## Background
Research groups and automation firms teach robots everyday work by recording people who steer them, then let the robots do it: fetching, shelving, light assembly. They need a wheeled humanoid robot with two arms, bought complete and ready for their own software and tools.

## Goals
- Two seven-axis arms with hands, and a head that sees in depth.
- Each arm carries 5 kg for long and 10 kg briefly.
- Reach from shoulder to tool face: at least 550 mm.
- Hands work from 500 to 1,700 mm above the floor, 100 mm in front of the base.
- A level arm with 5 kg sags no more than 10 mm.
- Eight hours on one charge; travel at 1.3 m/s or more.
- At least 250 TOPS of computing on board.

## Constraints
- No taller than 1.8 m and no heavier than 125 kg.
- Passes a doorway 800 mm wide and turns on the spot in a 900 mm aisle.
- Indoor floors with hollows up to 10 mm deep; air at 10 to 35 °C.
- Standing upright, it stays on its wheels with 5 kg in each hand at full reach in any direction.
- Customers swap the hands for their own tools on a face to ISO 9409-1-31.5-4-M5.
- Stops by a button on the robot, by radio and on contact with the base. After a stop or a power failure no arm or body part may drop. Staff must then be able to free a trapped person and push the robot away.
- No loose cables outside that could snag.
- About 100 robots a year. We have our own machine shop, assembly hall and electronics bench, and the usual subcontractors for castings, forgings, sheet metal, welding, plastics, composites, printing, circuit boards and finishing.

The designer's answer:

## What the loads ask
A load sits in the palm, 260 + 264 + 82 + 16 + 55 = 677 mm from the shoulder. Upright, with both arms level and 5 kg in each hand, the moment about the leg is 98 N × 0.677 m plus about 37 N m for the arms: 103 N m. With 10 kg in each it is 170 N m.

The low reach is harder. With the ankle at 42°, knee at -84° and hip at 90°, the shoulder is 1,069 mm high and 291 mm forward. With estimated link masses the ankle then holds (10 × 0.44 + 15.3 × 0.35 + 9.7 × 0.21 + 19.7 × 0.11) × 9.81 = 137 N m.

## Getting the shoulders down and forward

| Choice | Taken | Alternative | Why it loses |
|---|---|---|---|
| Raising the body | One folding leg, three pitch joints | Telescopic column | Its shoulder stays over the centre. A straight arm needs little stroke, but to work with the arm bent to 500 mm and the palm 441 mm ahead takes 729 mm of stroke from 261 mm closed |
| Leg drives | 118 mm across, 170 N m | The shoulder's 80 mm size | 52 N m against 137 |
| Drive wheels | On sprung arms | Rigid axle between four casters | Hangs free in a 10 mm hollow |
| Wrist pitch drive | 89.5 mm up the forearm, two rods | On the wrist's axis | Two drives, each 60 mm across and 67 long, would need the same space |

With two wheels, three leg joints, a waist, fourteen arm axes, two in the neck and twelve in the hands, there are 34 driven axes.

## A base that stays down
The battery lies on a 10 mm steel floor. The floor weighs about 21 kg. In aluminium it would be 14 kg lighter and take 14 × 9.81 × 0.25 = 34 N m off the tipping limit.

Each spring gives 4.7 N/mm and is preloaded by 28 mm. With the wheel's own weight that presses each wheel down with 175 N, and with about 120 N in a 12 mm dip. With 5 kg in each hand the casters carry 120 × 9.81 - 350 = 827 N. Swivelled inward they stand 250 mm ahead of the centre and 156 mm beside it, which gives 207 N m fore and aft and 129 N m sideways. The battery's 14 kg lie 150 mm behind the centre, which shifts 21 N m: the casters stay down to about 228 N m forward and 186 N m to the rear.

A skid at 2 m/s² adds about 120 × 2 × 0.55 = 132 N m. The robot therefore travels only with 80 N m or less at the ankle, and never with the load behind; 5 kg in each hand, half a metre ahead, makes about 76.

## One joint layout, four sizes
Eighteen joints share a hollow strain-wave gear with its own crossed-roller bearing, a frameless motor, a spring-applied brake, two encoders and a round driver board. The leg motor gives 1.4 N m × 160 × 0.76 = 170 N m. Using the shoulder size at the wrist would add 0.56 kg a drive in bought parts alone, and the shoulder has no torque to spare.

| Joints | Need with 5 kg, N m | Rated | Need with 10 kg | Peak | Brake at joint |
|---|---|---|---|---|---|
| Ankle, knee, hip | up to 137 | 170 | 170, upright | 400 | 480 |
| Shoulder pitch, roll | 33 + 18 | 52 | 85 | 110 | 160 |
| Arm twist, elbow | 20 + 6 | 29 | 47 | 70 | 60 |
| Forearm, wrist | 7.5 + 1 | 10 | 16 | 30 | 30 |

The second figures are the arm's own weight, estimated. The waist has the shoulder's drive and carries no weight in torque while upright. Leaning 48° and turned aside, with 5 kg in each hand at full reach, it would need 103 × sin 48° = 77 N m, so that pose is for moments only. The torso's 170 N m of tilting goes into a separate 55 × 120 × 15 crossed-roller bearing, which bears 410 for long. The waist drive stands on the pelvis. A torque arm with two thin leaves ties its housing to the torso, so the two bearings don't strain each other.

The neck uses 2 N m servo actuators. Each wheel's 8 N m gives 8 / 0.085 = 94 N of push.

## Links, wrist and hands
Each leg joint runs between its drive and a ball bearing on a stub axle opposite; the ankle has a second one outside its drive. Pairs of dowels locate the link plates, so torque between the plates doesn't depend on friction. At the drives' own screw circles it does.

At the wrist drive's 30 N m peak and 45°, each rod carries 30 / (2 × 0.0195 × cos 45°) = 1.1 kN. Its eye has 4 × 6 = 24 mm² left beside the bush, which gives 45 MPa.

Each finger has a 0.5 N m actuator with a self-locking worm, and a link curls its tip. The thumb presses with 0.5 / 0.07 = 7 N. Between two rubber faces with friction near 1, that holds about 1.5 kg. Heavier loads must be cradled: to grip 10 kg takes about seven times the torque, and such hands would overload the shoulder and, with 10 kg in each, the legs. Few loads grip as well as rubber, so the manual allows half and warns: "Pinch no more than 0.7 kg between fingers and thumb. Cradle anything heavier in the hand, as a load that slips can hurt someone." Whether cradling will do has to be asked of the buyer. Trapped fingers need a manual release, as the worms lock. How staff reach the six worms of a hand, or uncouple the fingers from them, has to be worked out.

## Making a hundred a year

| Pieces | Material | Process and what it asks |
|---|---|---|
| Floor | Mild steel S235 | Laser, drilled, painted |
| Deck, webs, torso plates | 6061-T6 | Laser, then drilled; pockets only in the deck |
| Skirts | 5052-H32 | Laser, corners rolled |
| Leg and pelvis plates, wheel arms | 6061-T6; 7075-T6 where a leg drive is screwed on | Milled from plate |
| Arm brackets, wrist frame | 7075-T6 | Milled from solid, about three set-ups |
| Motor housings; rotor shafts, leg hubs | 6061-T6; 7075-T6 | Turned, then milled or drilled |
| Stub axles, arm pivots, crank pins | Steel C45 | Turned |
| Cable tubes | Stainless 304 | Sawn, turned down to leave a collar, ground to length |
| Base cover | ABS | Vacuum formed; walls lean inward to release |
| Chest, back, thigh and shank shells | PC-ABS | Moulded; 0.75° draft |
| Small covers, caps, palms, fingers | PA12 | Powder printed |
| Visor | Resin | Printed |
| Finger pads | NBR | Laser |
| Driver, power and hand boards | FR4 | Placed and reflowed |

Moulds pay only for the large shells. Front and back halves of the thigh are the same moulding, as are those of the shank, so four moulds make six shells. Some thirty smaller covers would each need a tool for a few hundred pieces a year at most.

Gears, motors, brakes, bearings, hub motors, casters, battery, sensors, computers and finger actuators are bought.

## Power and cables through the joints
A 48 V, 50 Ah battery holds 2,400 Wh. A 6.5 mm trunk passes the leg drives' 19 mm bores and the waist drive's 10 mm bore; cables of 4 and 4.5 mm pass the arm drives' 10 mm bores. Each driver board has a plug in and a plug out, so the joints form a chain. The hand's cable runs behind the tool bracket's strut, inside the cuff.

A two-channel safety relay watches the button, the radio and the rubber edge round the skirt. It shuts the motor bridges of the wheels and the eighteen joints, cuts the supply of neck and hands, and lets the brakes close. Separate releases free the wheels, each arm, and the waist and leg joints one at a time.

## Building and servicing it
Drives are built and run in first. The chassis is built on its floor plate. The leg is built round its drives with the trunk threaded at each step, then come torso, head and arms, each arm from the shoulder outward. The torque arm is screwed down last at the waist. The wrist's cranks and rods are pinned on the bench, so no press force passes a bearing. Most covers unscrew without opening a joint. To change the battery, the ankle caps, rear skirt and rear camera come off and the base cover is lifted up the shank.

## Check against the brief

| Target | Verdict |
|---|---|
| Seven-axis arms, head that sees in depth | Met: seven driven joints an arm; stereo camera with a 60 mm baseline |
| 5 kg for long, 10 kg briefly | Not shown for cradled loads: 5 kg takes 33 + 18 = 51 of the shoulder's 52 N m, and the 18 is estimated. The arm must be weighed, and a lighter one or a larger shoulder drive worked out. 10 kg takes 85 of the 110 peak, for less than 10 s, but not in both hands at full reach to the side; missed for a friction grip, about 1.5 kg at best, of which the manual allows 0.7 |
| Reach 550 mm | Met: 606 |
| Hands at 500 to 1,700 mm | Met: about 410 to 1,890 with the arm straight |
| Sag 10 mm | To be tested; estimate 8 in the worst pose |
| Eight hours | To be tested: 0.9 × 2,400 / 270 W = 8.0 h, no reserve |
| 1.3 m/s | Met: 1.5 |
| 250 TOPS | Met: two computers of 150 |
| 1.8 m, 125 kg | Met: 1,636 mm, 110 kg |
| 800 mm doorway | Met: about 640 with arms hanging 10° out |
| 900 mm aisle | Met: 800 mm circle over the safety edge, arms hanging |
| 10 mm hollows | Met for the drive wheels, which drop 12; to be tested for the casters, which are 60 mm across and unsprung. Missed at a sharp edge that deep: two of them ask 414 × 22.4 / 20 = 464 N, more than wheels pressed down with 350 N can push, so larger ones have to be worked out |
| 10 to 35 °C | To be tested, once the heat of the joint motors and the two 45 W computers is worked out |
| No tipping with 5 kg a hand | Met on a level floor: 103 N m against 129 sideways, 186 to the rear and 228 forward. Not shown with the loaded side's casters in a 10 mm hollow, where the tilt adds about 120 × 9.81 × 0.55 × 10 / 312 = 21 and leaves only 5 for errors in the estimates; they must stand further out |
| Tool face | Met: 31.5 mm circle, four M5 |
| Stop, hold, release | Stop and hold to be tested, but missed on contact at full speed, and for the head: the neck has no brakes and may nod. Each neck joint needs a friction brake that holds the head but yields to its actuator; its torque, its wear and its room have to be worked out, as only 1 mm is free beside each output. Release to be tested after a stop, but missed for the leg, which sinks when freed, and for trapped fingers, which the worms hold; missed after a power failure, as it needs 24 V |
| No loose cables | Met in the routing; the wrist is to be cycled |

These limits stay open. Where I name no change, the buyer has to be asked, and no answer is in yet:
- Stretched out, the leg could ask an estimated 360 N m, and the low pose with 10 kg in each hand 137 + 43 = 180. The controller plans no pose above 170, so the hips must then go further back.
- With 10 kg in both hands, full reach to the side makes 170 N m against about 144, so the controller forbids it. To allow it, the casters must stand more than 170 / 925 = 0.184 m beside the centre; their room has to be worked out.
- With 80 N m at the ankle, a full skid needs 212 N m. Forward there are 228, which loaded skids must still confirm, since the 2 m/s² and the 0.55 m are estimates. To the rear there are only 186, and a stop always skids, so the controller forbids travel with the load behind.
- Only planning enforces these moment limits, and beyond them the robot can fall. A safety-rated monitor must trip the stop before one is passed, whatever software runs. From which signals it knows the moment, even when one of them fails, has to be worked out.
- The trunk's 30 A doesn't let all leg joints peak at once.
- The brake releases need 24 V, so a dead battery leaves the joints and wheels locked. A small reserve battery must feed the releases and their driver boards. Its size has to be worked out from the brake coils, and so has a way to keep the computers, which share that 24 V, from draining it.
- After touching someone at 1.5 m/s the base slides on for 1.5² / (2 × 2) = 0.56 m. Safety-rated scanners must stop it before contact; their extra power needs a larger main battery, as the eight hours have no reserve. Their fields have to be worked out from the measured stopping distance, and must still let the robot through the doorway.
- A hanging upper arm touches the side panel at about 7°, so the controller must hold it further out.
- Changing the battery is slow.
- A freed leg joint lets the upper body sink, perhaps onto the person trapped. A way to prop it or slow it must be found.

The model that follows has none of what is still to be worked out: the monitor, the reserve battery, the scanners with their larger main battery, the neck's brakes, the changed casters, any lighter arm or larger shoulder drive, the safe leg release and the means to free trapped fingers. I hold its release for all of them.

design.py (build123d, millimetres) builds the pieces and their assembly, and ends with product, the parts list, where each made piece names the folder of its shop programs. Part 1 of 6:

FILE: design.py
"""Wheeled dual-arm humanoid: chassis, folding leg, turning torso, two seven-axis arms with hands, and a head. 34 driven axes."""

import functools
import math
from collections import defaultdict
from itertools import accumulate
from typing import NamedTuple

from build123d import *


# ---------------------------------------------------------------- axes and links
ANKLE_Z, LEG_LINK, PELVIS_H = 294, 345, 130
SHOULDER_X, SHOULDER_H = 173, 262
UPPER_ARM, FOREARM = 260, 264
NECK_H, NOD_H, NOD_Y = 325, 83, -10
POSE = {"shoulder pitch": 4, "shoulder roll": 12, "arm twist": -14, "elbow": 33, "forearm twist": 29, "wrist pitch": 0, "wrist swing": -4, "thumb swing": 66, "thumb": 70}
RANGES = {"ankle": (0, 80), "knee": (-150, 0), "hip": (-20, 90), "waist": (-120, 120), "neck yaw": (-90, 90), "neck pitch": (-40, 25),  # from the leg straight and the arms hanging
          "shoulder pitch": (-170, 170), "shoulder roll": (-10, 120), "arm twist": (-160, 160), "elbow": (0, 130), "forearm twist": (-160, 160), "wrist pitch": (-45, 45), "wrist swing": (-90, 70),
          "finger": (0, 85), "thumb swing": (0, 90), "thumb": (0, 92)}
SPEEDS = {"ankle": 45, "knee": 60, "hip": 60, "waist": 90, "neck yaw": 120, "neck pitch": 120, "shoulder pitch": 120, "shoulder roll": 120, "arm twist": 150, "elbow": 150,
          "forearm twist": 180, "wrist pitch": 180, "wrist swing": 180, "finger": 90, "thumb swing": 90, "thumb": 90}

SHANK = Pos(0, 0, ANKLE_Z)
THIGH = SHANK * Pos(0, 0, LEG_LINK)
PELVIS = THIGH * Pos(0, 0, LEG_LINK)
TORSO = PELVIS * Pos(0, 0, PELVIS_H)
NECK = TORSO * Pos(0, 0, NECK_H)
HEAD = NECK * Pos(0, NOD_Y, NOD_H)
SHOULDER = TORSO * Pos(SHOULDER_X, 0, SHOULDER_H) * Rot(-POSE["shoulder pitch"], 0, 0)
UPPER = SHOULDER * Rot(0, -POSE["shoulder roll"], 0)
STEM = UPPER * Rot(0, 0, POSE["arm twist"])
FORE = STEM * Pos(0, 0, -UPPER_ARM) * Rot(-POSE["elbow"], 0, 0)
CUFF = FORE * Rot(0, 0, POSE["forearm twist"])
WRIST = CUFF * Pos(0, 0, -FOREARM) * Rot(0, POSE["wrist pitch"], 0)
HAND = WRIST * Rot(-POSE["wrist swing"], 0, 0)

WALL = 2.5  # shells
DRAFT = 0.75  # of the moulded shells
SEAM = 0.15  # each side of a split between shells
FIT = 0.02  # play of a pilot
BOND = 0.05  # play of a bonded seat
TIGHT = 0.06  # of a pressed bush
DRIVEN, UNDER_SIZE = 0.012, 0.01  # of an m6 pin, and of the reamer for its hole
SLIP, SLOT_PLAY = 0.03, 0.6  # a pin's slip hole is so much wider than its name, and a slot so much longer than wide
GLUE_GAP = 0.1  # each side, in printed and moulded pockets
LEAD_IN = 0.4

X, Y, Z = (1, 0, 0), (0, 1, 0), (0, 0, 1)
LEFT, RIGHT, FRONT, BACK, UP, DOWN = X, (-1, 0, 0), (0, -1, 0), Y, Z, (0, 0, -1)
HANGING = (Align.CENTER, Align.CENTER, Align.MAX)
STANDING = (Align.CENTER, Align.CENTER, Align.MIN)
CUT, KEEP = Mode.SUBTRACT, Mode.INTERSECT
FAR = 800


# ---------------------------------------------------------------- sketches and features
def outline(*corners):
    """A face through corners (u, v) or (u, v, radius)."""
    if sum(a[0] * b[1] - a[1] * b[0] for a, b in zip(corners, corners[1:] + corners[:1])) < 0:
        corners = corners[::-1]
    bends = []
    for before, at, after in zip(corners[-1:] + corners[:-1], corners, corners[1:] + corners[:1]):
        p, r = Vector(at[:2]), at[2] if len(at) > 2 else 0
        u, v = (Vector(before[:2]) - p).normalized(), (Vector(after[:2]) - p).normalized()
        half = math.radians(u.get_angle(v)) / 2
        bends.append((p + u * (r / math.tan(half)), p + (u + v).normalized() * (r / math.sin(half) - r), p + v * (r / math.tan(half))) if r else (p,))
    edges = []
    for bend, following in zip(bends, bends[1:] + bends[:1]):
        edges += [Edge.make_three_point_arc(*bend)] if len(bend) > 1 else []
        edges += [Edge.make_line(bend[-1], following[0])] if (bend[-1] - following[0]).length > 1e-6 else []
    return Face(Wire(edges))


def both_sides(*corners):
    """The outline whose corners at +u are given from the bottom up."""
    return outline(*corners, *((-c[0], *c[1:]) for c in corners[::-1] if c[0]))


def pad(u0, u1, v0, v1, r=0):
    return outline((u0, v0, r), (u1, v0, r), (u1, v1, r), (u0, v1, r))


def disc(r, u=0, v=0):
    return Pos(u, v) * Face(Wire.make_circle(r))


def keyhole(r, half, end, blend, at=0, corner=0):
    """A disc at v = at with a narrower bar that runs to v = end, blended in."""
    way = math.copysign(1, end - at)
    rise = math.sqrt((r + blend) ** 2 - (half + blend) ** 2)
    centre = Vector(half + blend, rise)
    touch = centre * (r / (r + blend))
    middle = centre + ((touch - centre).normalized() + Vector(-1, 0)).normalized() * blend
    spot = lambda u, v: Vector(u * way, at + v * way)
    reach, nick = abs(end - at), corner * (1 - math.sqrt(0.5))
    edges = [Edge.make_three_point_arc(spot(-touch.X, touch.Y), spot(0, -r), spot(touch.X, touch.Y)), Edge.make_line(spot(half - corner, reach), spot(corner - half, reach))]
    for s in (1, -1):
        edges += [Edge.make_three_point_arc(spot(s * touch.X, touch.Y), spot(s * middle.X, middle.Y), spot(s * half, rise)), Edge.make_line(spot(s * half, rise), spot(s * half, reach - corner))]
        edges += [Edge.make_three_point_arc(spot(s * half, reach - corner), spot(s * (half - nick), reach - nick), spot(s * (half - corner), reach))] if corner else []
    return Face(Wire(edges))


def prism(face, axis, a, b):
    """The face, drawn on the two other axes in the order x, y, z, as a solid from a to b along axis."""
    plane = {X: Plane.YZ.offset(a), Y: Plane.XZ.offset(-a), Z: Plane.XY.offset(a)}[axis]
    return Solid.extrude(plane * face, Vector(axis) * (b - a))


def slab(face, axis, a, b, mode=Mode.ADD):
    add(prism(face, axis, a, b), mode=mode)


def drafted(face, way):
    """The face, drawn on x and z, as a solid that narrows toward the front (way = -1) or the back (1)."""
    reach = 130
    wide = Face(face.outer_wire().offset_2d(reach * math.tan(math.radians(DRAFT)), Kind.INTERSECTION))
    solid = Solid.extrude_taper(wide if wide.normal_at().Z > 0 else -wide, (0, 0, 2 * reach), DRAFT)
    solid = Plane.XZ.offset(-reach) * solid
    return solid if way < 0 else solid.mirror(Plane.XZ)


def eased(solid, axis, r):
    """The solid with the rims of its two ends along axis rounded."""
    faces = solid.faces().sort_by(Axis((0, 0, 0), axis))
    return solid.fillet(r, [*faces[0].edges(), *faces[-1].edges()])


def turned(*corners, mode=Mode.ADD):
    """Revolves corners (radius, z) about Z."""
    revolve(Plane.XZ * outline(*corners), Axis.Z, mode=mode)


def ring(bore, outside, z0, z1, mode=Mode.ADD):
    turned((bore / 2, z0), (outside / 2, z0), (outside / 2, z1), (bore / 2, z1), mode=mode)


def facing(at, way, across=None):
    """A place whose z points along way."""
    return Location(Plane(at, x_dir=across or (Y if abs(way[0]) > 0.5 else X), z_dir=way))


def circle_of(place, pcd, count, start=0, z=0):
    return [place * Rot(0, 0, start + 360 * k / count) * Pos(pcd / 2, 0, z) for k in range(count)]


def holes(places, d, depth, above=0):
    with Locations(*[p * Pos(0, 0, above) for p in places]):
        Cylinder(d / 2, depth + above, align=HANGING, mode=CUT)


def bore(place, d, depth):
    """A seat with a lead-in at its mouth."""
    tool = Solid.revolve(Plane.XZ * outline((0, 0), (d / 2 + LEAD_IN, 0), (d / 2, -LEAD_IN), (d / 2, -depth), (0, -depth)), 360, Axis.Z)
    add(place * tool, mode=CUT)


def oval(z, x0, x1, y0, y1, n):
    """A level section between an ellipse (n = 2) and a rectangle."""
    points = []
    for k in range(24):
        c, s = math.cos(math.pi * (k + 6.5) / 12), math.sin(math.pi * (k + 6.5) / 12)
        reach = (abs(c) ** n + abs(s) ** n) ** (-1 / n)
        points.append(Vector((x0 + x1 + (x1 - x0) * c * reach) / 2, (y0 + y1 + (y1 - y0) * s * reach) / 2, z))
    return Wire([Edge.make_spline(points, periodic=True, parameters=list(range(25)))])


def flowing(rows, count=12):
    """A smooth solid along Z through rows (z, x0, x1, y0, y1, n), lofted at even steps so that it doesn't bulge."""
    steps = [math.hypot(b[0] - a[0], max(abs(v - u) for u, v in zip(a[1:5], b[1:5]))) for a, b in zip(rows, rows[1:])]
    rates = [[(v - u) / h for u, v in zip(a, b)] for a, b, h in zip(rows, rows[1:], steps)]
    slopes = [rates[0], *([2 * p * q / (p + q) if p * q > 0 else 0 for p, q in zip(a, b)] for a, b in zip(rates, rates[1:])), rates[-1]]
    starts, sections = [0, *accumulate(steps)], []
    for i in range(count):
        s = i * starts[-1] / (count - 1)
        k = max(j for j in range(len(steps)) if starts[j] <= s)
        t, h = (s - starts[k]) / steps[k], steps[k]
        sections.append(oval(*((1 + 2 * t) * (1 - t) ** 2 * a + t * (1 - t) ** 2 * h * p + t * t * (3 - 2 * t) * b + t * t * (t - 1) * h * q for a, b, p, q in zip(rows[k], rows[k + 1], slopes[k], slopes[k + 1]))))
    return Solid.make_loft(sections)


def inset(rows, wall, past=1):
    """The rows of the room inside a sleeve, which runs past both ends."""
    ends = {0: -past * bool(wall), len(rows) - 1: past * bool(wall)}
    return [(z + ends.get(k, 0), x0 + wall, x1 - wall, y0 + wall, y1 - wall, n) for k, (z, x0, x1, y0, y1, n) in enumerate(rows)]


def keep_half(way, at=0):
    """Keeps what lies in front of the split (way = -1) or behind it (1)."""
    slab(pad(-FAR, FAR, -FAR, FAR), Y, at + way * SEAM, at - way * FAR, CUT)


# ---------------------------------------------------------------- the list of pieces
PIECES = {}
AL, AL7, STEEL, STAINLESS, NYLON, MOULDED = "aluminium 6061-T6", "aluminium 7075-T6", "mild steel S235", "stainless steel 304", "PA12", "PC-ABS"
YELLOW, BLACK, ANODISED, BRIGHT = "#f2c21a paint", "black paint", "black anodised", "aluminium"


def made(name, material, finish):
    def listed(function):
        PIECES[name] = {"folder": function.__name__[5:], "material": material, "finish": finish}
        return function
    return listed


def bought(name, sold_as, material, finish, grams, **more):
    def listed(function):
        PIECES[name] = {"bought": sold_as, "material": material, "finish": finish, "grams": grams, **more}
        return function
    return listed


def other_hand(part):
    with BuildPart() as twin:
        add(mirror(part, Plane.XZ, mode=Mode.PRIVATE))
    return twin.part


# ---------------------------------------------------------------- screws
# Cap screws are class 12.9. Every screw in a metal thread is set with medium thread locker.
PITCH = {2.5: 0.45, 3: 0.5, 4: 0.7, 5: 0.8, 6: 1, 8: 1.25}
CLEARANCE = {2.5: 2.9, 2.9: 3.4, 3: 3.4, 4: 4.5, 4.2: 4.8, 5: 5.5, 6: 6.6, 8: 9}
COUNTERBORE = {2.5: 5.2, 2.9: 6.2, 3: 6.2, 4: 7.8, 5: 9.5, 6: 11, 8: 14}
CAP_HEAD = {2.5: (4.5, 2), 3: (5.5, 2.5), 4: (7, 3), 5: (8.5, 4), 6: (10, 5), 8: (13, 6)}  # across, key
BUTTON_HEAD = {2.5: (4.7, 1.4, 1.5), 3: (5.7, 1.65, 2), 4: (7.6, 2.2, 2.5)}  # across, high, key
LENGTHS = (6, 8, 10, 12, 14, 16, 20, 25, 30, 35, 40, 45)
PAN_HEAD = {2.9: (5.5, 2.4), 4.2: (8, 3.1)}  # across, high
TAPPING_PILOT, COUNTERSINK_D, POST_D = {2.9: 2.3, 4.2: 3.3}, {2.5: 5.7, 3: 6.8}, 10
PILLAR_STUD = 6
STANDARDS = {"Cap": "ISO4762 M", "Button": "ISO7380 M", "Countersunk": "ISO10642 M", "Tapping": "TAPPING "}


class Screws(NamedTuple):
    """Like screws. A seat lies under a head with z outward; grip is what the screw passes before its thread."""
    d: float
    length: float
    grip: float
    seats: list
    kind: str = "Cap"

    @property
    def name(self):
        return f"{self.kind} screw {'' if self.kind == 'Tapping' else 'M'}{self.d:g}x{self.length:g}"

    @property
    def mouths(self):
        return [seat * Pos(0, 0, -self.grip) for seat in self.seats]

    def seen_from(self, place):
        return self._replace(seats=[place.inverse() * seat for seat in self.seats])

    def only(self, *which):
        return self._replace(seats=[self.seats[k] for k in which])


def screws(d, grip, mouths, kind="Cap", engaged=1.5):
    """The shortest stock screws that reach so many diameters into the holes at mouths."""
    length = min(n for n in ((9.5, 13, 16, 19, 22, 25, 32) if kind == "Tapping" else LENGTHS) if n >= grip + engaged * d - 1e-6)
    return Screws(d, length, grip, [mouth * Pos(0, 0, grip) for mouth in mouths], kind)


def cover_screws(*mouths):
    return screws(3, 3, mouths, "Button")


def clear(group, sink=0):
    holes(group.seats, CLEARANCE[group.d], group.grip)
    if sink:
        holes(group.seats, COUNTERBORE[group.d], 0, sink)


def countersink(group):
    r, hole = COUNTERSINK_D[group.d] / 2, CLEARANCE[group.d] / 2
    tool = Solid.revolve(Plane.XZ * outline((0, 1), (r + 1, 1), (hole, hole - r), (hole, -group.grip - 1), (0, -group.grip - 1)), 360, Axis.Z)
    add([seat * tool for seat in group.seats], mode=CUT)


def thread_depth(group):
    return math.ceil(group.length - group.grip + 1.5 * PITCH[group.d])


def tap(group, through=0):
    if group.kind == "Tapping":
        holes(group.mouths, TAPPING_PILOT[group.d], through or group.length - group.grip + 1)
    elif through:
        holes(group.mouths, group.d, through)
    else:
        holes(group.mouths, group.d, thread_depth(group))
        holes(group.mouths, round(group.d - PITCH[group.d], 1), thread_depth(group) + 2 * PITCH[group.d])


def threads(group, depth=0):
    """The tapped holes of a bought unit."""
    return [{"male": False, "d": group.d, "pitch": PITCH[group.d], "from": list(m.position), "to": list((m * Pos(0, 0, -(depth or thread_depth(group)))).position)} for m in group.mouths]


def posts(*groups, d=POST_D, reach=45):
    return [seat * Solid.make_cylinder(d / 2, group.grip + reach, Plane.XY.offset(-group.grip)) for group in groups for seat in group.seats]


def shell(skin, room, *groups):
    """A skin less its room, with a sunk post for each screw."""
    add(skin)
    add(room.cut(*posts(*groups)) if groups else room, mode=CUT)
    for group in groups:
        clear(group, 45)


def hexagon(across):
    return outline(*((across / math.sqrt(3) * math.cos(k * math.pi / 3), across / math.sqrt(3) * math.sin(k * math.pi / 3)) for k in range(6)))


def key_socket(key, top, depth):
    slab(hexagon(key), Z, top - depth, top, CUT)


def make_cap_screw(d, length):
    across, key = CAP_HEAD[d]
    with BuildPart() as screw:
        turned((0, -length), (0.38 * d, -length), (d / 2, 0.12 * d - length), (d / 2, 0), (across / 2, 0), (across / 2, 0.9 * d), (across / 2 - 0.08 * d, d), (0, d))
        key_socket(key, d, 0.55 * d)
    return screw.part


def make_button_screw(d, length):
    across, high, key = BUTTON_HEAD[d]
    with BuildPart() as screw:
        turned((0, -length), (0.38 * d, -length), (d / 2, 0.12 * d - length), (d / 2, 0), (across / 2, 0), (across / 2, 0.2 * high), (0.4 * across, 0.65 * high), (0.22 * across, high), (0, high))
        key_socket(key, high, 0.6 * high)
    return screw.part


def make_countersunk_screw(d, length):
    with BuildPart() as screw:
        turned((0, -length), (0.38 * d, -length), (d / 2, 0.12 * d - length), (d / 2, -0.62 * d), (1.12 * d, 0), (0, 0))
        key_socket(BUTTON_HEAD[d][2], 0, 0.4 * d)
    return screw.part


def make_tapping_screw(d, length):
    across, high = PAN_HEAD[d]
    with BuildPart() as screw:
        turned((0, -length), (0.3, -length), (d / 2, 0.8 * d - length), (d / 2, 0), (across / 2, 0), (across / 2, 0.6 * high), (across / 3, high), (0, high))
        slab(pad(-d / 2, d / 2, -0.3, 0.3), Z, high / 2, high, CUT)
        slab(pad(-0.3, 0.3, -d / 2, d / 2), Z, high / 2, high, CUT)
    return screw.part


class Dowels(NamedTuple):
    """Like pins. A seat lies where the two pieces meet, with z toward the side from which the pin is driven; proud is what stays on that side."""
    d: float
    length: float
    proud: float
    seats: list

    @property
    def name(self):
        return f"Dowel pin {self.d:g}x{self.length:g}"

    def seen_from(self, place):
        return self._replace(seats=[place.inverse() * seat for seat in self.seats])


def ream(group):
    """The blind holes that the pins are pressed into."""
    holes(group.seats, group.d - UNDER_SIZE, group.length - group.proud + 2)


def slip_holes(pair, thick, play=SLIP):
    """In the plate that a pair of pins passes: a close hole for one, and for the other a slot along their line, which takes the error in their pitch."""
    (first, second), r = pair.seats, (pair.d + play) / 2
    along = Plane(second.position, x_dir=first.position - second.position, z_dir=second.z_axis.direction)
    holes([first], 2 * r, 0, thick)
    add(along.location * prism(pad(-r - SLOT_PLAY / 2, r + SLOT_PLAY / 2, -r, r, r), Z, 0, thick), mode=CUT)


def make_dowel_pin(d, length):
    r, nose = (d + DRIVEN) / 2, d / 10
    with BuildPart() as pin:
        turned((0, 0), (r - nose, 0), (r, nose), (r, length - nose), (r - nose, length), (0, length))
    return pin.part


def pillar(length):
    """A hexagon spacer that stands on z = 0, with its stud below."""
    with BuildPart() as spacer:
        slab(hexagon(5.5), Z, 0, length)
        slab(disc(1.5), Z, -PILLAR_STUD, 0)
        holes([Pos(0, 0, length)], 3, 6.5)
    return spacer.part


def pillar_threads(length, m=3, depth=6.5, undercut=0):
    return [{"male": male, "d": m, "pitch": PITCH[m], "from": [0, 0, top], "to": [0, 0, end]} for male, top, end in ((True, -undercut, -PILLAR_STUD), (False, length, length - depth))]


def make_cable_liner(hole, length):
    """Its mouth is z = 0. It is larger than its hole by three times the rubber's tolerance."""
    r, inner = hole / 2 + 0.15, hole / 2 - 0.9
    with BuildPart() as liner:
        turned((inner, -length, 0.4), (r - LEAD_IN, -length), (r, LEAD_IN - length), (r, 0), (inner, 0, 0.7))
    return liner.part


# ---------------------------------------------------------------- joint drives
# A drive's output face is z = 0 and its body lies below; the cables leave its cap toward +x.
# Rated torque is the motor's times the ratio at 65 to 76% efficiency, and no more than the gear's.
# The leg can reach poses that ask more than that (360 N m at the ankle, 340 at the knee, 230 at the hip), so the controller keeps out of them. From the encoders, the motor currents
#   and the tilt sensor it works out each leg joint's static torque, and plans no pose over the rated 170 N m: in a bow with a load the hips go back and the arms come in.
#   Each board also counts its motor's heat from the current, and stops the move after 10 s at half as much again. At rest the brakes (480 N m) hold, and the motors are off.
# The rear bearing's seats are k5 and M7, drawn at their nominal sizes. Bonded seats take a retaining compound that lets go with heat.
class Tail(NamedTuple):
    """What drives of several sizes share behind the brake."""
    name: str
    shaft: float
    bearing: float
    bearing_w: float
    tube: float
    tube_wall: float
    recess: float
    board: float
    board_pcd: float
    board_m: float
    brake_pcd: float
    hub: float
    track_r: float
    lead_d: float
    plug_r: float
    plug_w: float
    phase_r: float
    phase_hole: float
    inlets: tuple  # the sockets beside the main one, seen from the cap: x, y and the width of the plug
    pin_angles: tuple


class Drive(NamedTuple):
    name: str
    outside: float
    nose: float
    output: float
    pilot: float
    ring_t: float
    ring_m: float
    out_m: float
    out_pcd: float
    count: int
    gear_l: float
    input_d: float
    stator: float
    stack: float
    winding: float
    air_gap_d: float
    rotor_bore: float
    brake_l: float
    pin: tuple
    tail: Tail
    ratio: int
    rated: float
    peak: float

    ring_pcd = property(lambda d: (d.outside + d.nose) / 2)
    ring_z = property(lambda d: -RING_GAP - d.ring_t)
    stack_z = property(lambda d: -d.gear_l - SPIGOT_L - 1 - d.winding - d.stack)
    brake_z = property(lambda d: d.stack_z - d.winding - 1 - d.brake_l)
    brake_d = property(lambda d: d.stator - 2 * STATOR_RIM)
    lip_z = property(lambda d: d.brake_z - d.tail.bearing_w - 1)
    rear_z = property(lambda d: d.lip_z - RECESS_L)
    end_z = property(lambda d: d.rear_z - CAP_L)
    web_z = property(lambda d: d.lip_z - WEB_GAP - RING_WEB)
    track_z = property(lambda d: d.rear_z + CHIP_H + CHIP_GAP)
    shaft_bore = property(lambda d: d.tail.tube + 1)
    brake_top = property(lambda d: d.brake_z + d.brake_l)
    socket_z = property(lambda d: d.stack_z + d.stack - SOCKET_L)
    lead_w = property(lambda d: d.tail.lead_d + 2.5)
    lead_r = property(lambda d: (d.outside - d.lead_w) / 2 - 1.5)


RING_GAP, PILOT_H, SPIGOT_L, STATOR_RIM, RECESS_L, CAP_L, CAP_WALL, BOARD_T, SOCKET_L, ENCODER_T = 1, 2.5, 2, 1.5, 5, 9, 1.5, 1.6, 5, 1.5
TIE_W, TIE_T = 3, 1.5  # slots for a cable tie
LEAD_ANGLE, PHASE_ANGLES, STANDOFF_ANGLES, BOARD_SCREW_ANGLE = 105, (60, 84, 126), (38, 218), 144  # seen from the cap; the bridge lies between the first standoff and the screw
PAD_T, PAD_BED = 0.5, 0.4  # the board lies on three metal seats, which let the heat pad be squeezed by a fifth
STANDOFF_L, STANDOFF_DEPTH, BOARD_PIN, BOARD_PIN_PLAY = 5, 3.5, (2, 6), 0.05
WEB_GAP, RING_WEB, RIM_GAP = 0.3, 0.8, 2.7  # of the rotor's magnet ring: from the housing, its thickness, and from the board, under which solder joints are clipped to 1.5
CHIP_H, CHIP_GAP, DISC_LIP = 0.9, 0.4, 0.5  # gear, housing and tube together move the output's disc by 0.15 at most; it runs 1.1 from the rotor's ring
TUBE_STOCK, COLLAR_L = 0.5, 1.5
GUIDE_L, GUIDE_PLAY, SQUARE_PLAY = 10, 0.08, 0.1
#                  shaft bearing  tube   recess  board     brake hub  track lead  plug    phase
SMALL = Tail("Arm", 17, 26, 5, 12, 1, 43, 53, 48, 2.5, 34, 19.5, 13.04, 4.5, 18, 20, 18.5, 1.6, inlets=((12.2, -16.1, 9),), pin_angles=(322, 254))
LARGE = Tail("Leg", 30, 42, 7, 22, 1.5, 69, 96, 84, 3, 60, 33.5, 26.08, 7, 32, 24, 30.5, 2.15, inlets=((16, -37.3, 10), (29.5, -22.6, 16)), pin_angles=(15, 195))
#                              outside nose output pilot ring  screws   pcd count gear input  motor              brake pin
LEG_DRIVE = Drive("Leg", 118, 92, 82, 42, 12, 5, 6, 66, 8, 40, 36, 85, 13, 5, 62, 51, 10, (3, 12), LARGE, 160, 170, 400)
SHOULDER_DRIVE = Drive("Shoulder", 80, 62, 54, 24, 10, 3, 4, 40, 8, 33, 24, 60, 10, 4, 43, 33, 9, (2, 8), SMALL, 160, 52, 110)
ELBOW_DRIVE = Drive("Elbow", 70, 52, 44, 20, 9, 3, 4, 33, 6, 28, 20, 50, 14, 3, 35, 26, 7, (2, 6), SMALL, 100, 29, 70)
WRIST_DRIVE = Drive("Wrist", 60, 42, 35, 17, 9, 3, 3, 26, 6, 22, 17, 43, 8, 3, 30, 21, 7, (2, 4), SMALL, 100, 10, 30)
NECK_DRIVE = Drive("Neck", 46, 28, 24, 8, 8, 3, 3, 17, 4, 9, *[0] * 7, None, None, 50, 2, 5)  # a bought actuator
NECK_DRIVE_L = 43


def ring_screws(d, place=Pos()):
    """From the link's ring through the gear into the motor housing."""
    return screws(d.ring_m, d.gear_l - RING_GAP - d.ring_m - 0.3, circle_of(place, d.ring_pcd, d.count, 0, -d.gear_l), engaged=1.7)


def output_screws(d, place, grip):
    return screws(d.out_m, grip, circle_of(place, d.out_pcd, d.count, 180 / d.count), engaged=1.25)


def board_face(d):
    return facing((0, 0, d.rear_z), DOWN)


def on_board(t, angles, face=Pos()):
    return [face * Rot(0, 0, angle) * Pos(t.board_pcd / 2, 0, 0) for angle in angles]


def board_mounts_of(t, face=Pos()):
    return on_board(t, (*STANDOFF_ANGLES, BOARD_SCREW_ANGLE), face)


def standoffs(d):
    """With the board's screw they clamp it onto its seats, and they carry the cap."""
    return Screws(d.tail.board_m, PILLAR_STUD, BOARD_T, on_board(d.tail, STANDOFF_ANGLES, board_face(d) * Pos(0, 0, BOARD_T)))


def board_screw(d):
    return screws(d.tail.board_m, BOARD_T, on_board(d.tail, [BOARD_SCREW_ANGLE], board_face(d)), engaged=1.4)


def standoff(m, across):
    """A brass hexagon that stands on z = 0, with its undercut stud below."""
    undercut, core, tip, r, edge = 1.5 * PITCH[m], m / 2 - 0.65 * PITCH[m], 0.6 * PITCH[m], 0.59 * across, 0.08 * across
    with BuildPart() as post:
        turned((0, -PILLAR_STUD), (m / 2 - tip, -PILLAR_STUD), (m / 2, tip - PILLAR_STUD), (m / 2, -undercut), (core, -undercut), (core, 0), (r - edge, 0), (r, edge), (r, STANDOFF_L - edge), (r - edge, STANDOFF_L), (0, STANDOFF_L))
        slab(Rot(0, 0, 30) * hexagon(across), Z, -PILLAR_STUD, STANDOFF_L, KEEP)
        holes([Pos(0, 0, STANDOFF_L)], m, STANDOFF_DEPTH)
    return post.part


def standoff_threads(m):
    return pillar_threads(STANDOFF_L, m, STANDOFF_DEPTH, 1.5 * PITCH[m])


def cap_screws(d):
    grip = 2
    return Screws(d.tail.board_m, grip + STANDOFF_DEPTH - 0.5, grip, [seat * Pos(0, 0, STANDOFF_L + grip) for seat in standoffs(d).seats], "Countersunk")


def board_pins(t, face=Pos()):
    """They keep the encoder chips over their tracks, and end flush with the board."""
    return Dowels(*BOARD_PIN, BOARD_T, on_board(t, t.pin_angles, face))


def brake_screws(d):
    """Sunk into the housing's floor from the rear."""
    m = d.tail.board_m
    return screws(m, d.tail.bearing_w + 0.3 - m, circle_of(facing((0, 0, d.brake_z), DOWN), d.tail.brake_pcd, 3, 60), engaged=1.1)


def brake_threads(d):
    return threads(brake_screws(d))


def drive_pin(d):
    """It keys the rotor shaft to the wave generator, and the magnets cover it."""
    return Dowels(*d.pin, 0, [facing((d.rotor_bore / 2 - 0.1, 0, d.socket_z + 2.5), LEFT)])


def lead_way(d):
    """The motor's and the brake's leads leave by a slot beside the stator; its x points outward from the axis."""
    return Rot(0, 0, -LEAD_ANGLE) * Pos(0, 0, d.brake_top - 3)


def drive_seat(d, place):
    """The bore and the sunk screw holes of the ring that carries a drive."""
    bore(place * Pos(0, 0, -RING_GAP), d.nose, d.ring_t)
    clear(ring_screws(d, place)._replace(grip=d.ring_t - d.ring_m - 0.3), d.ring_m + 0.3)


def output_seat(d, place, thick, group):
    """The pilot bore and the screw holes of a plate on a drive's output."""
    holes([place * Pos(0, 0, thick)], d.pilot, thick)
    clear(group, thick - group.grip)


def gear_housing(d):
    """Circular spline, outer race and seals of a hollow strain wave unit."""
    r, low = d.input_d / 2 + 0.3, -d.gear_l - SPIGOT_L
    with BuildPart() as gear:
        turned((r, low), (d.stator / 2 - LEAD_IN, low), (d.stator / 2, low + LEAD_IN), (d.stator / 2, -d.gear_l), (d.outside / 2 - 0.5, -d.gear_l), (d.outside / 2, 0.5 - d.gear_l), (d.outside / 2, d.ring_z),
               ((d.nose - FIT) / 2, d.ring_z), ((d.nose - FIT) / 2, -RING_GAP - 1), (d.nose / 2 - 0.5, -RING_GAP - 0.5), (d.output / 2 + 0.1, -RING_GAP - 0.5), (d.output / 2 + 0.1, output_floor(d) - 0.2), (r, output_floor(d) - 0.2))
        clear(ring_screws(d))
    return gear.part


def output_floor(d):
    return -2 * d.out_m - 3


def output_threads(d):
    return threads(output_screws(d, Pos(), 0), 2 * d.out_m + 1)


def gear_output(d):
    r, pilot, tube, collar = d.input_d / 2 + 0.3, (d.pilot - FIT) / 2, (d.tail.tube + BOND) / 2, d.tail.tube / 2 + TUBE_STOCK + 0.2
    with BuildPart() as flange:
        turned((r, output_floor(d)), (d.output / 2, output_floor(d)), (d.output / 2, -0.4), (d.output / 2 - 0.4, 0), (pilot, 0), (pilot, PILOT_H - LEAD_IN), (pilot - LEAD_IN, PILOT_H),
               (collar, PILOT_H), (collar, PILOT_H - COLLAR_L), (tube, PILOT_H - COLLAR_L), (tube, -3), (r, -3))
        holes(output_screws(d, Pos(), 0).mouths, d.out_m, 2 * d.out_m + 1)
    return flange.part


def rotor_top(d):
    return -d.gear_l - SPIGOT_L - 0.7


def wave_generator(d):
    low, half = d.socket_z, d.pin[0] / 2 + FIT
    with BuildPart() as shaft:
        turned((d.shaft_bore / 2, low), (d.input_d / 2 - LEAD_IN, low), (d.input_d / 2, low + LEAD_IN), (d.input_d / 2, -3.5), (d.shaft_bore / 2, -3.5))
        slab(pad(0, d.input_d, -half, half), Z, low, low + 4.5, CUT)  # slot for the drive pin
    return shaft.part


def lead_slot(d):
    half = d.lead_w / 2
    return lead_way(d) * outline((d.stator / 2 - 8, -half), (d.lead_r + half, -half, half), (d.lead_r + half, half, half), (d.stator / 2 - 8, half))


def turned_housing(d):
    t, top, stator, brake, chamfer_ = d.tail, -d.gear_l, (d.stator + BOND) / 2, (d.brake_d + BOND) / 2, 0.5 + PAD_BED
    with BuildPart() as housing:
        turned((stator + LEAD_IN, top), (d.outside / 2 - 0.5, top), (d.outside / 2, top - 0.5), (d.outside / 2, d.rear_z + chamfer_), (d.outside / 2 - chamfer_, d.rear_z), (t.recess / 2, d.rear_z), (t.recess / 2, d.lip_z),
               (t.bearing / 2 - 1, d.lip_z), (t.bearing / 2 - 1, d.lip_z + 1), (t.bearing / 2, d.lip_z + 1), (t.bearing / 2, d.brake_z - LEAD_IN), (t.bearing / 2 + LEAD_IN, d.brake_z),
               (brake, d.brake_z), (brake, d.stack_z), (stator, d.stack_z), (stator, top - LEAD_IN))
    return housing.part


def seat_d(t):
    return 2 * t.board_m + 0.5


def pad_bed(d):
    """What is milled off the housing's end: all but the board's seats."""
    t = d.tail
    bed = disc(d.outside / 2).cut(disc(t.recess / 2 - 0.5), *(place * disc(seat_d(t) / 2) for place in board_mounts_of(t)))
    return board_face(d) * Pos(0, 0, -PAD_BED) * bed.face()


def motor_housing(d):
    t, pins = d.tail, board_pins(d.tail, board_face(d))
    with BuildPart() as housing:
        add(turned_housing(d))
        extrude(pad_bed(d), PAD_BED, DOWN, mode=CUT)
        tap(ring_screws(d))
        tap(standoffs(d))
        tap(board_screw(d))
        holes(pins.seats, pins.d, pins.length)
        clear(brake_screws(d), t.board_m + 1)
        extrude(lead_slot(d), d.gear_l, UP, mode=CUT)
        holes([lead_way(d) * Pos(d.lead_r, 0, 0)], t.lead_d, d.gear_l)
    return housing.part


def stator(d):
    inner, outer, top = d.air_gap_d / 2, d.stator / 2, d.stack_z + d.stack
    with BuildPart() as ring_:
        turned((inner, d.stack_z), (inner + 1, d.stack_z), (inner + 1, d.stack_z - d.winding, 1), (outer - 2.5, d.stack_z - d.winding, 1), (outer - 2.5, d.stack_z), (outer, d.stack_z),
               (outer, top), (outer - 2.5, top), (outer - 2.5, top + d.winding, 1), (inner + 1, top + d.winding, 1), (inner + 1, top), (inner, top))
        with Locations((0, 0, d.stack_z)), PolarLocations(inner, 12):
            Box(1.6, 1.2, d.stack, align=STANDING, mode=CUT)  # slot mouths
    return ring_.part


def rotor(d):
    with BuildPart() as magnets:
        ring(d.rotor_bore, d.air_gap_d - 1.2, d.stack_z - 1, d.stack_z + d.stack + 1)
    return magnets.part


def hub_square(t, play=0):
    half = (t.shaft + 0.5 + play) / 2
    return (pad(-half, half, -half, half) & disc((t.hub + play) / 2)).face()


def hub_flats(d):
    """What is milled off the hub, as it lies on the shoulder."""
    return Pos(0, 0, d.stack_z - 1) * (disc(d.tail.hub / 2 + 0.2) - hub_square(d.tail)).face()


def rotor_shaft(d):
    t, top, collar, seat, low = d.tail, rotor_top(d), d.stack_z + d.stack + 1, (d.rotor_bore - BOND) / 2, d.web_z
    socket, journal, hub, guide = (d.input_d + FIT) / 2, t.shaft / 2, t.hub / 2, t.tube / 2 + t.tube_wall
    with BuildPart() as shaft:
        turned((socket + LEAD_IN, top), (seat + 1.5, top), (seat + 1.5, collar), (seat, collar), (seat, d.stack_z - 0.7), (seat - 0.3, d.stack_z - 1), (hub, d.stack_z - 1), (hub, d.brake_z),
               (journal, d.brake_z), (journal, low + 0.2), (journal - 0.2, low), (guide + 0.2, low), (guide, low + 0.2), (guide, low + GUIDE_L), (d.shaft_bore / 2, low + GUIDE_L),
               (d.shaft_bore / 2, d.socket_z), (socket, d.socket_z), (socket, top - LEAD_IN))
        extrude(hub_flats(d), d.stack_z - 1 - d.brake_z, DOWN, mode=CUT)  # the brake disc slides on this square
        holes(drive_pin(d).seats, d.pin[0], seat - socket + 0.5, 1)
    return shaft.part


def brake_body(d):
    """Coil, springs, armature and end plate."""
    inner, top = d.tail.hub / 2 + 2, d.brake_top
    with BuildPart() as body:
        turned((inner, d.brake_z), (d.brake_d / 2, d.brake_z), (d.brake_d / 2, top), (inner, top), (inner, top - 0.8), (disc_r(d) + 0.4, top - 0.8), (disc_r(d) + 0.4, top - 2.4), (inner, top - 2.4))
        holes(brake_screws(d).mouths, d.tail.board_m, thread_depth(brake_screws(d)))
    return body.part


def disc_r(d):
    return d.brake_d / 2 - 3


def brake_disc(d):
    hub, top = d.tail.hub / 2 + 1.5, d.brake_top
    with BuildPart() as plate:
        turned((0, d.brake_z + 1), (hub, d.brake_z + 1), (hub, top - 2.2), (disc_r(d), top - 2.2), (disc_r(d), top - 1), (0, top - 1))
        slab(hub_square(d.tail, SQUARE_PLAY), Z, d.brake_z, top, CUT)
    return plate.part


def race(bore_d, outside, width, outer):
    """One ring of a bearing that stands on z = 0; the outer one takes the balls and shields."""
    between = bore_d + 0.32 * (outside - bore_d)
    with BuildPart() as one:
        ring(between + 0.1, outside, 0, width) if outer else ring(bore_d, between, 0, width)
    return one.part


def motor_track_r(t):
    return round(t.track_r) + 6


def motor_encoder_ring(t):
    """A steel cup with as many poles on its rim as the motor has. Its collar holds the bearing's inner ring against the shaft's shoulder."""
    inner, outer, collar, rim = (t.shaft + BOND) / 2, motor_track_r(t) + 1.5, 1 + WEB_GAP, WEB_GAP + RIM_GAP - RECESS_L
    with BuildPart() as track:
        turned((inner, collar), (inner + 1, collar), (inner + 1, 0), (outer, 0), (outer, rim), (outer - 4, rim), (outer - 4, -RING_WEB), (inner, -RING_WEB))
    return track.part


def output_encoder_ring(t):
    """Its tracks lie on z = 0: the master with pole pairs of 2.56 mm, the nonius inside it with one pair fewer. Its lip seats on the end of the cable tube."""
    lip, seat, outer = t.tube / 2 - t.tube_wall + 0.2, (t.tube + BOND) / 2, round(t.track_r + 2)
    with BuildPart() as track:
        turned((lip, 0), (outer, 0), (outer, ENCODER_T), (seat, ENCODER_T), (seat, DISC_LIP), (lip, DISC_LIP))
    return track.part


def cable_tube(d):
    """Its collar seats in the gear's output, and its far end is ground to length from there."""
    r, inner, end, shoulder = d.tail.tube / 2, d.tail.tube / 2 - d.tail.tube_wall, d.track_z + DISC_LIP, PILOT_H - COLLAR_L
    with BuildPart() as tube:
        turned((inner, end), (r, end), (r, shoulder), (r + TUBE_STOCK, shoulder), (r + TUBE_STOCK, PILOT_H), (inner, PILOT_H))
    return tube.part


def tube_guide(t):
    """Keeps the free end of the cable tube, and its encoder ring, on the axis. Being plastic, it swells the bearing's journal round it by only 0.002."""
    with BuildPart() as bush:
        ring(t.tube + GUIDE_PLAY, t.tube + 2 * t.tube_wall + TIGHT, 0, GUIDE_L)
    return bush.part


def lead_notch(t, thick):
    slab(Rot(0, 0, LEAD_ANGLE) * pad(t.board / 2 - 3.7, t.board, -t.lead_d / 2, t.lead_d / 2, 2), Z, 0, thick, CUT)


def driver_board(t):
    """Lies with its parts toward the cap and its two encoder chips toward the rings."""
    with BuildPart() as board:
        ring(t.tube - 1, t.board, 0, BOARD_T)
        lead_notch(t, BOARD_T)
        holes(board_mounts_of(t), t.board_m + 0.2, 0, BOARD_T)
        slip_holes(board_pins(t), BOARD_T, BOARD_PIN_PLAY)
        holes([Rot(0, 0, angle) * Pos(t.phase_r, 0, BOARD_T) for angle in PHASE_ANGLES], t.phase_hole, BOARD_T)
    return board.part


def heat_pad(t):
    """Insulates the board from the housing and leads the bridge's heat into it."""
    with BuildPart() as foil:
        ring(t.recess - 0.5, t.board + 3.5, 0, PAD_T)
        lead_notch(t, PAD_T)
        holes(board_mounts_of(t), seat_d(t) + 0.5, 0, PAD_T)
        holes(board_pins(t).seats, BOARD_PIN[0] + 0.5, 0, PAD_T)
    return foil.part


def drive_cap(d, dome=0, skirt_d=0, skirt_z=0):
    """The plain cap has a slot for the cables and a window over the inlet's sockets. A domed one shows outside, and may have a skirt that covers the drive;
    it goes on when the incoming lead is plugged, so its notch for that lead is open to the rim."""
    t, r, low, top = d.tail, (skirt_d or d.outside) / 2, d.end_z - dome, skirt_z or d.rear_z + PAD_BED - 0.2
    group, half, inner, sink = cap_screws(d), t.tube / 2 - t.tube_wall, d.outside / 2 - CAP_WALL, COUNTERSINK_D[t.board_m]
    if dome:
        skin = outline((0, low), (0.6 * r, low, 10), (r, d.end_z + 1, 6), (r, top), (0, top))
        step = [(inner, d.rear_z), (d.outside / 2 + 0.5, d.rear_z), (d.outside / 2 + 0.5, top)] if skirt_z else [(inner, top)]
        room = outline((0, low + 2), (0.6 * r - 0.5, low + 2, 8), (inner, d.end_z + 2.5), *step, (0, top))
    else:
        skin, room = outline((0, low), (r, low, 2), (r, top), (0, top)), pad(0, inner, low + CAP_WALL, top)
    with BuildPart() as cap:
        revolve(Plane.XZ * skin, Axis.Z)
        add(Solid.revolve(Plane.XZ * room, 360, Axis.Z).cut(*posts(group, d=sink + 2.4)), mode=CUT)
        clear(group)
        add([seat * Solid.make_cone(CLEARANCE[group.d] / 2, sink / 2, (sink - CLEARANCE[group.d]) / 2, Plane.XY.offset((CLEARANCE[group.d] - sink) / 2)) for seat in group.seats], mode=CUT)
        holes(group.seats, sink, 0, 20)
        if dome:
            slab(pad(-half + 1, half - 1, d.end_z - 1.5, top + 3, 3), X, inner - 8, r + 1, CUT)
        else:
            slab(outline((-t.plug_r - half, -half, half), (r + 1, -half), (r + 1, half), (-t.plug_r - half, half, half)), Z, low, top - 2, CUT)
            slab(pad(t.plug_r - 8, r + 1, -t.plug_w / 2, t.plug_w / 2, 2), Z, low, top - 2, CUT)
            for x, y, width in t.inlets:
                slab(pad(x - 2, r + 1, 0, width / 2 - y, 2), Z, low, top - 2, CUT)
            for v in (1, -1):  # a tie through these takes the twist of the outgoing lead off its plug
                slab(Pos(-half - 2 * TIE_W, v * (half + TIE_W)) * pad(0, TIE_W, -TIE_T / 2, TIE_T / 2), Z, low, low + CAP_WALL, CUT)
    return cap.part


LEG_GEAR = "strain wave reducer, short high-torque hollow unit 32 with crossed roller bearing, 160 to 1, 178 N m"
LEG_MOTOR = "frameless torque motor 85 x 13, 48 V, 1.4 N m, 450 W"
LEG_BRAKE = "thin spring-applied brake with square hub, 3 N m, 24 V"


@bought("Leg gear housing", LEG_GEAR, "alloy steel", "blackened steel", 1740)
def make_leg_gear_housing():
    return gear_housing(LEG_DRIVE)


@bought("Leg gear output", LEG_GEAR, "bearing steel", "bright steel", 510, threads=output_threads(LEG_DRIVE))
def make_leg_gear_output():
    return gear_output(LEG_DRIVE)


@bought("Leg wave generator", LEG_GEAR, "alloy steel", "bright steel", 280)
def make_leg_wave_generator():
    return wave_generator(LEG_DRIVE)


@bought("Leg stator", LEG_MOTOR, "laminated silicon steel and copper", "copper", 330)
def make_leg_stator():
    return stator(LEG_DRIVE)


@bought("Leg rotor", LEG_MOTOR, "steel ring with neodymium magnets", "nickel", 130)
def make_leg_rotor():
    return rotor(LEG_DRIVE)


@bought("Leg brake body", LEG_BRAKE, "steel", "zinc steel", 230, threads=brake_threads(LEG_DRIVE))
def make_leg_brake_body():
    return brake_body(LEG_DRIVE)


@bought("Leg brake disc", LEG_BRAKE, "steel with friction lining", "#7a5c3a plastic", 28)
def make_leg_brake_disc():
    return brake_disc(LEG_DRIVE)


@made("Leg motor housing", AL, ANODISED)
def make_leg_motor_housing():
    return motor_housing(LEG_DRIVE)


@made("Leg rotor shaft", AL7, BRIGHT)
def make_leg_rotor_shaft():
    return rotor_shaft(LEG_DRIVE)


@made("Leg cable tube", STAINLESS, "bright steel")
def make_leg_cable_tube():
    return cable_tube(LEG_DRIVE)


@made("Leg drive cap", NYLON, BLACK)
def make_leg_drive_cap():
    return drive_cap(LEG_DRIVE)


SHOULDER_GEAR = "strain wave reducer, short high-torque hollow unit 20 with crossed roller bearing, 160 to 1, 52 N m"
SHOULDER_MOTOR = "frameless torque motor 60 x 10, 48 V, 0.5 N m, 300 W"
SHOULDER_BRAKE = "thin spring-applied brake with square hub, 1 N m, 24 V"


@bought("Shoulder gear housing", SHOULDER_GEAR, "alloy steel", "blackened steel", 370)
def make_shoulder_gear_housing():
    return gear_housing(SHOULDER_DRIVE)


@bought("Shoulder gear output", SHOULDER_GEAR, "bearing steel", "bright steel", 170, threads=output_threads(SHOULDER_DRIVE))
def make_shoulder_gear_output():
    return gear_output(SHOULDER_DRIVE)


@bought("Shoulder wave generator", SHOULDER_GEAR, "alloy steel", "bright steel", 70)
def make_shoulder_wave_generator():
    return wave_generator(SHOULDER_DRIVE)


@bought("Shoulder stator", SHOULDER_MOTOR, "laminated silicon steel and copper", "copper", 125)
def make_shoulder_stator():
    return stator(SHOULDER_DRIVE)


@bought("Shoulder rotor", SHOULDER_MOTOR, "steel ring with neodymium magnets", "nickel", 55)
def make_shoulder_rotor():
    return rotor(SHOULDER_DRIVE)


@bought("Shoulder brake body", SHOULDER_BRAKE, "steel", "zinc steel", 95, threads=brake_threads(SHOULDER_DRIVE))
def make_shoulder_brake_body():
    return brake_body(SHOULDER_DRIVE)

@bought("Shoulder brake disc", SHOULDER_BRAKE, "steel with friction lining", "#7a5c3a plastic", 13)
def make_shoulder_brake_disc():
    return brake_disc(SHOULDER_DRIVE)


@made("Shoulder motor housing", AL, ANODISED)
def make_shoulder_motor_housing():
    return motor_housing(SHOULDER_DRIVE)


@made("Shoulder rotor shaft", AL7, BRIGHT)
def make_shoulder_rotor_shaft():
    return rotor_shaft(SHOULDER_DRIVE)


@made("Shoulder cable tube", STAINLESS, "bright steel")
def make_shoulder_cable_tube():
    return cable_tube(SHOULDER_DRIVE)


@made("Shoulder drive cap", NYLON, BLACK)
def make_shoulder_drive_cap():
    return drive_cap(SHOULDER_DRIVE)


ELBOW_GEAR = "strain wave reducer, short high-torque hollow unit 17 with crossed roller bearing, 100 to 1, 31 N m"
ELBOW_MOTOR = "frameless torque motor 50 x 14, 48 V, 0.42 N m, 200 W"
ELBOW_BRAKE = "thin spring-applied brake with square hub, 0.6 N m, 24 V"


@bought("Elbow gear housing", ELBOW_GEAR, "alloy steel", "blackened steel", 250)
def make_elbow_gear_housing():
    return gear_housing(ELBOW_DRIVE)


@bought("Elbow gear output", ELBOW_GEAR, "bearing steel", "bright steel", 110, threads=output_threads(ELBOW_DRIVE))
def make_elbow_gear_output():
    return gear_output(ELBOW_DRIVE)


@bought("Elbow wave generator", ELBOW_GEAR, "alloy steel", "bright steel", 45)
def make_elbow_wave_generator():
    return wave_generator(ELBOW_DRIVE)


@bought("Elbow stator", ELBOW_MOTOR, "laminated silicon steel and copper", "copper", 112)
def make_elbow_stator():
    return stator(ELBOW_DRIVE)


@bought("Elbow rotor", ELBOW_MOTOR, "steel ring with neodymium magnets", "nickel", 49)
def make_elbow_rotor():
    return rotor(ELBOW_DRIVE)


@bought("Elbow brake body", ELBOW_BRAKE, "steel", "zinc steel", 52, threads=brake_threads(ELBOW_DRIVE))
def make_elbow_brake_body():
    return brake_body(ELBOW_DRIVE)


@bought("Elbow brake disc", ELBOW_BRAKE, "steel with friction lining", "#7a5c3a plastic", 8)
def make_elbow_brake_disc():
    return brake_disc(ELBOW_DRIVE)


@made("Elbow motor housing", AL, ANODISED)
def make_elbow_motor_housing():
    return motor_housing(ELBOW_DRIVE)


@made("Elbow rotor shaft", AL7, BRIGHT)
def make_elbow_rotor_shaft():
    return rotor_shaft(ELBOW_DRIVE)


@made("Elbow cable tube", STAINLESS, "bright steel")
def make_elbow_cable_tube():
    return cable_tube(ELBOW_DRIVE)


@made("Elbow drive cap", NYLON, BLACK)
def make_elbow_drive_cap():
    return drive_cap(ELBOW_DRIVE)


WRIST_GEAR = "strain wave reducer, short high-torque hollow unit 14 with crossed roller bearing, 100 to 1, 10 N m"
WRIST_MOTOR = "frameless torque motor 43 x 8, 48 V, 0.15 N m, 100 W"
WRIST_BRAKE = "thin spring-applied brake with square hub, 0.3 N m, 24 V"


@bought("Wrist gear housing", WRIST_GEAR, "alloy steel", "blackened steel", 150)
def make_wrist_gear_housing():
    return gear_housing(WRIST_DRIVE)


@bought("Wrist gear output", WRIST_GEAR, "bearing steel", "bright steel", 55, threads=output_threads(WRIST_DRIVE))
def make_wrist_gear_output():
    return gear_output(WRIST_DRIVE)


@bought("Wrist wave generator", WRIST_GEAR, "alloy steel", "bright steel", 22)
def make_wrist_wave_generator():
    return wave_generator(WRIST_DRIVE)


@bought("Wrist stator", WRIST_MOTOR, "laminated silicon steel and copper", "copper", 48)
def make_wrist_stator():
    return stator(WRIST_DRIVE)


@bought("Wrist rotor", WRIST_MOTOR, "steel ring with neodymium magnets", "nickel", 19)
def make_wrist_rotor():
    return rotor(WRIST_DRIVE)


@bought("Wrist brake body", WRIST_BRAKE, "steel", "zinc steel", 34, threads=brake_threads(WRIST_DRIVE))
def make_wrist_brake_body():
    return brake_body(WRIST_DRIVE)


@bought("Wrist brake disc", WRIST_BRAKE, "steel with friction lining", "#7a5c3a plastic", 6)
def make_wrist_brake_disc():
    return brake_disc(WRIST_DRIVE)


@made("Wrist motor housing", AL, ANODISED)
def make_wrist_motor_housing():
    return motor_housing(WRIST_DRIVE)


@made("Wrist rotor shaft", AL7, BRIGHT)
def make_wrist_rotor_shaft():
    return rotor_shaft(WRIST_DRIVE)


@made("Wrist cable tube", STAINLESS, "bright steel")
def make_wrist_cable_tube():
    return cable_tube(WRIST_DRIVE)


@made("Wrist drive cap", NYLON, BLACK)
def make_wrist_drive_cap():
    return drive_cap(WRIST_DRIVE)


@bought("Arm bearing inner ring", "thin section bearing 17 x 26 x 5, radial", "bearing steel", "bright steel", 3)
def make_arm_bearing_inner_ring():
    return race(SMALL.shaft, SMALL.bearing, SMALL.bearing_w, False)


@bought("Arm bearing outer ring", "thin section bearing 17 x 26 x 5, radial", "bearing steel", "bright steel", 5)
def make_arm_bearing_outer_ring():
    return race(SMALL.shaft, SMALL.bearing, SMALL.bearing_w, True)


@bought("Arm motor encoder ring", "commutation magnet ring, 16 poles, 41 across, bore 17", "steel with bonded neodymium", "dark grey steel", 12)
def make_arm_motor_encoder_ring():
    return motor_encoder_ring(SMALL)


@bought("Arm output encoder ring", "nonius magnet disc for iC-MU, 32 and 31 pole pairs, 30 across, stepped bore 12", "steel with bonded ferrite", "dark grey steel", 6)
def make_arm_output_encoder_ring():
    return output_encoder_ring(SMALL)


@made("Arm driver board", "FR4", "green")
def make_arm_driver_board():
    return driver_board(SMALL)


@made("Arm heat pad", "silicone", "grey rubber")
def make_arm_heat_pad():
    return heat_pad(SMALL)


@bought("Arm tube guide", "plain bush 12 x 14 x 10, plastic, dry running", "acetal (POM)", "#d8cf9a plastic", 0.6)
def make_arm_tube_guide():
    return tube_guide(SMALL)


@bought("Arm standoff", "male-female hexagon standoff M2.5 x 5 + 6, 5 across flats, brass", "brass", "brass", 1, threads=standoff_threads(SMALL.board_m))
def make_arm_standoff():
    return standoff(SMALL.board_m, 5)


@bought("Leg bearing inner ring", "thin section bearing 30 x 42 x 7, radial, 2.9 kN", "bearing steel", "bright steel", 9)
def make_leg_bearing_inner_ring():
    return race(LARGE.shaft, LARGE.bearing, LARGE.bearing_w, False)


@bought("Leg bearing outer ring", "thin section bearing 30 x 42 x 7, radial, 2.9 kN", "bearing steel", "bright steel", 17)
def make_leg_bearing_outer_ring():
    return race(LARGE.shaft, LARGE.bearing, LARGE.bearing_w, True)


@bought("Leg motor encoder ring", "commutation magnet ring, 16 poles, 67 across, bore 30", "steel with bonded neodymium", "dark grey steel", 25)
def make_leg_motor_encoder_ring():
    return motor_encoder_ring(LARGE)


@bought("Leg output encoder ring", "nonius magnet disc for iC-MU, 64 and 63 pole pairs, 56 across, stepped bore 22", "steel with bonded ferrite", "dark grey steel", 21)
def make_leg_output_encoder_ring():
    return output_encoder_ring(LARGE)


@made("Leg driver board", "FR4", "green")
def make_leg_driver_board():
    return driver_board(LARGE)


@made("Leg heat pad", "silicone", "grey rubber")
def make_leg_heat_pad():
    return heat_pad(LARGE)


@bought("Leg tube guide", "plain bush 22 x 25 x 10, plastic, dry running", "acetal (POM)", "#d8cf9a plastic", 1.6)
def make_leg_tube_guide():
    return tube_guide(LARGE)


@bought("Leg standoff", "male-female hexagon standoff M3 x 5 + 6, 5.5 across flats, brass", "brass", "brass", 1.23, threads=standoff_threads(LARGE.board_m))
def make_leg_standoff():
    return standoff(LARGE.board_m, 5.5)


NECK_ACTUATOR = "servo actuator 46 mm with driver and encoder, 24 V, 30 W, 50 to 1, 2 N m"


@bought("Neck actuator case", NECK_ACTUATOR, "aluminium", ANODISED, 150, threads=threads(ring_screws(NECK_DRIVE)))
def make_neck_actuator_case():
    d = NECK_DRIVE
    with BuildPart() as case:
        turned((3, -NECK_DRIVE_L), (d.outside / 2, -NECK_DRIVE_L, 2), (d.outside / 2, d.ring_z), ((d.nose - FIT) / 2, d.ring_z), ((d.nose - FIT) / 2, -RING_GAP - 0.5),
               (d.output / 2 + 0.1, -RING_GAP - 0.5), (d.output / 2 + 0.1, output_floor(d) - 0.2), (3, output_floor(d) - 0.2))
        tap(ring_screws(d))
    return case.part


@bought("Neck actuator output", NECK_ACTUATOR, "steel", "bright steel", 30, threads=output_threads(NECK_DRIVE))
def make_neck_actuator_output():
    d = NECK_DRIVE
    with BuildPart() as flange:
        turned((3, output_floor(d)), (d.output / 2, output_floor(d)), (d.output / 2, 0), ((d.pilot - FIT) / 2, 0), ((d.pilot - FIT) / 2, PILOT_H), (3, PILOT_H))
        holes(output_screws(d, Pos(), 0).mouths, d.out_m, 2 * d.out_m + 1)
    return flange.part
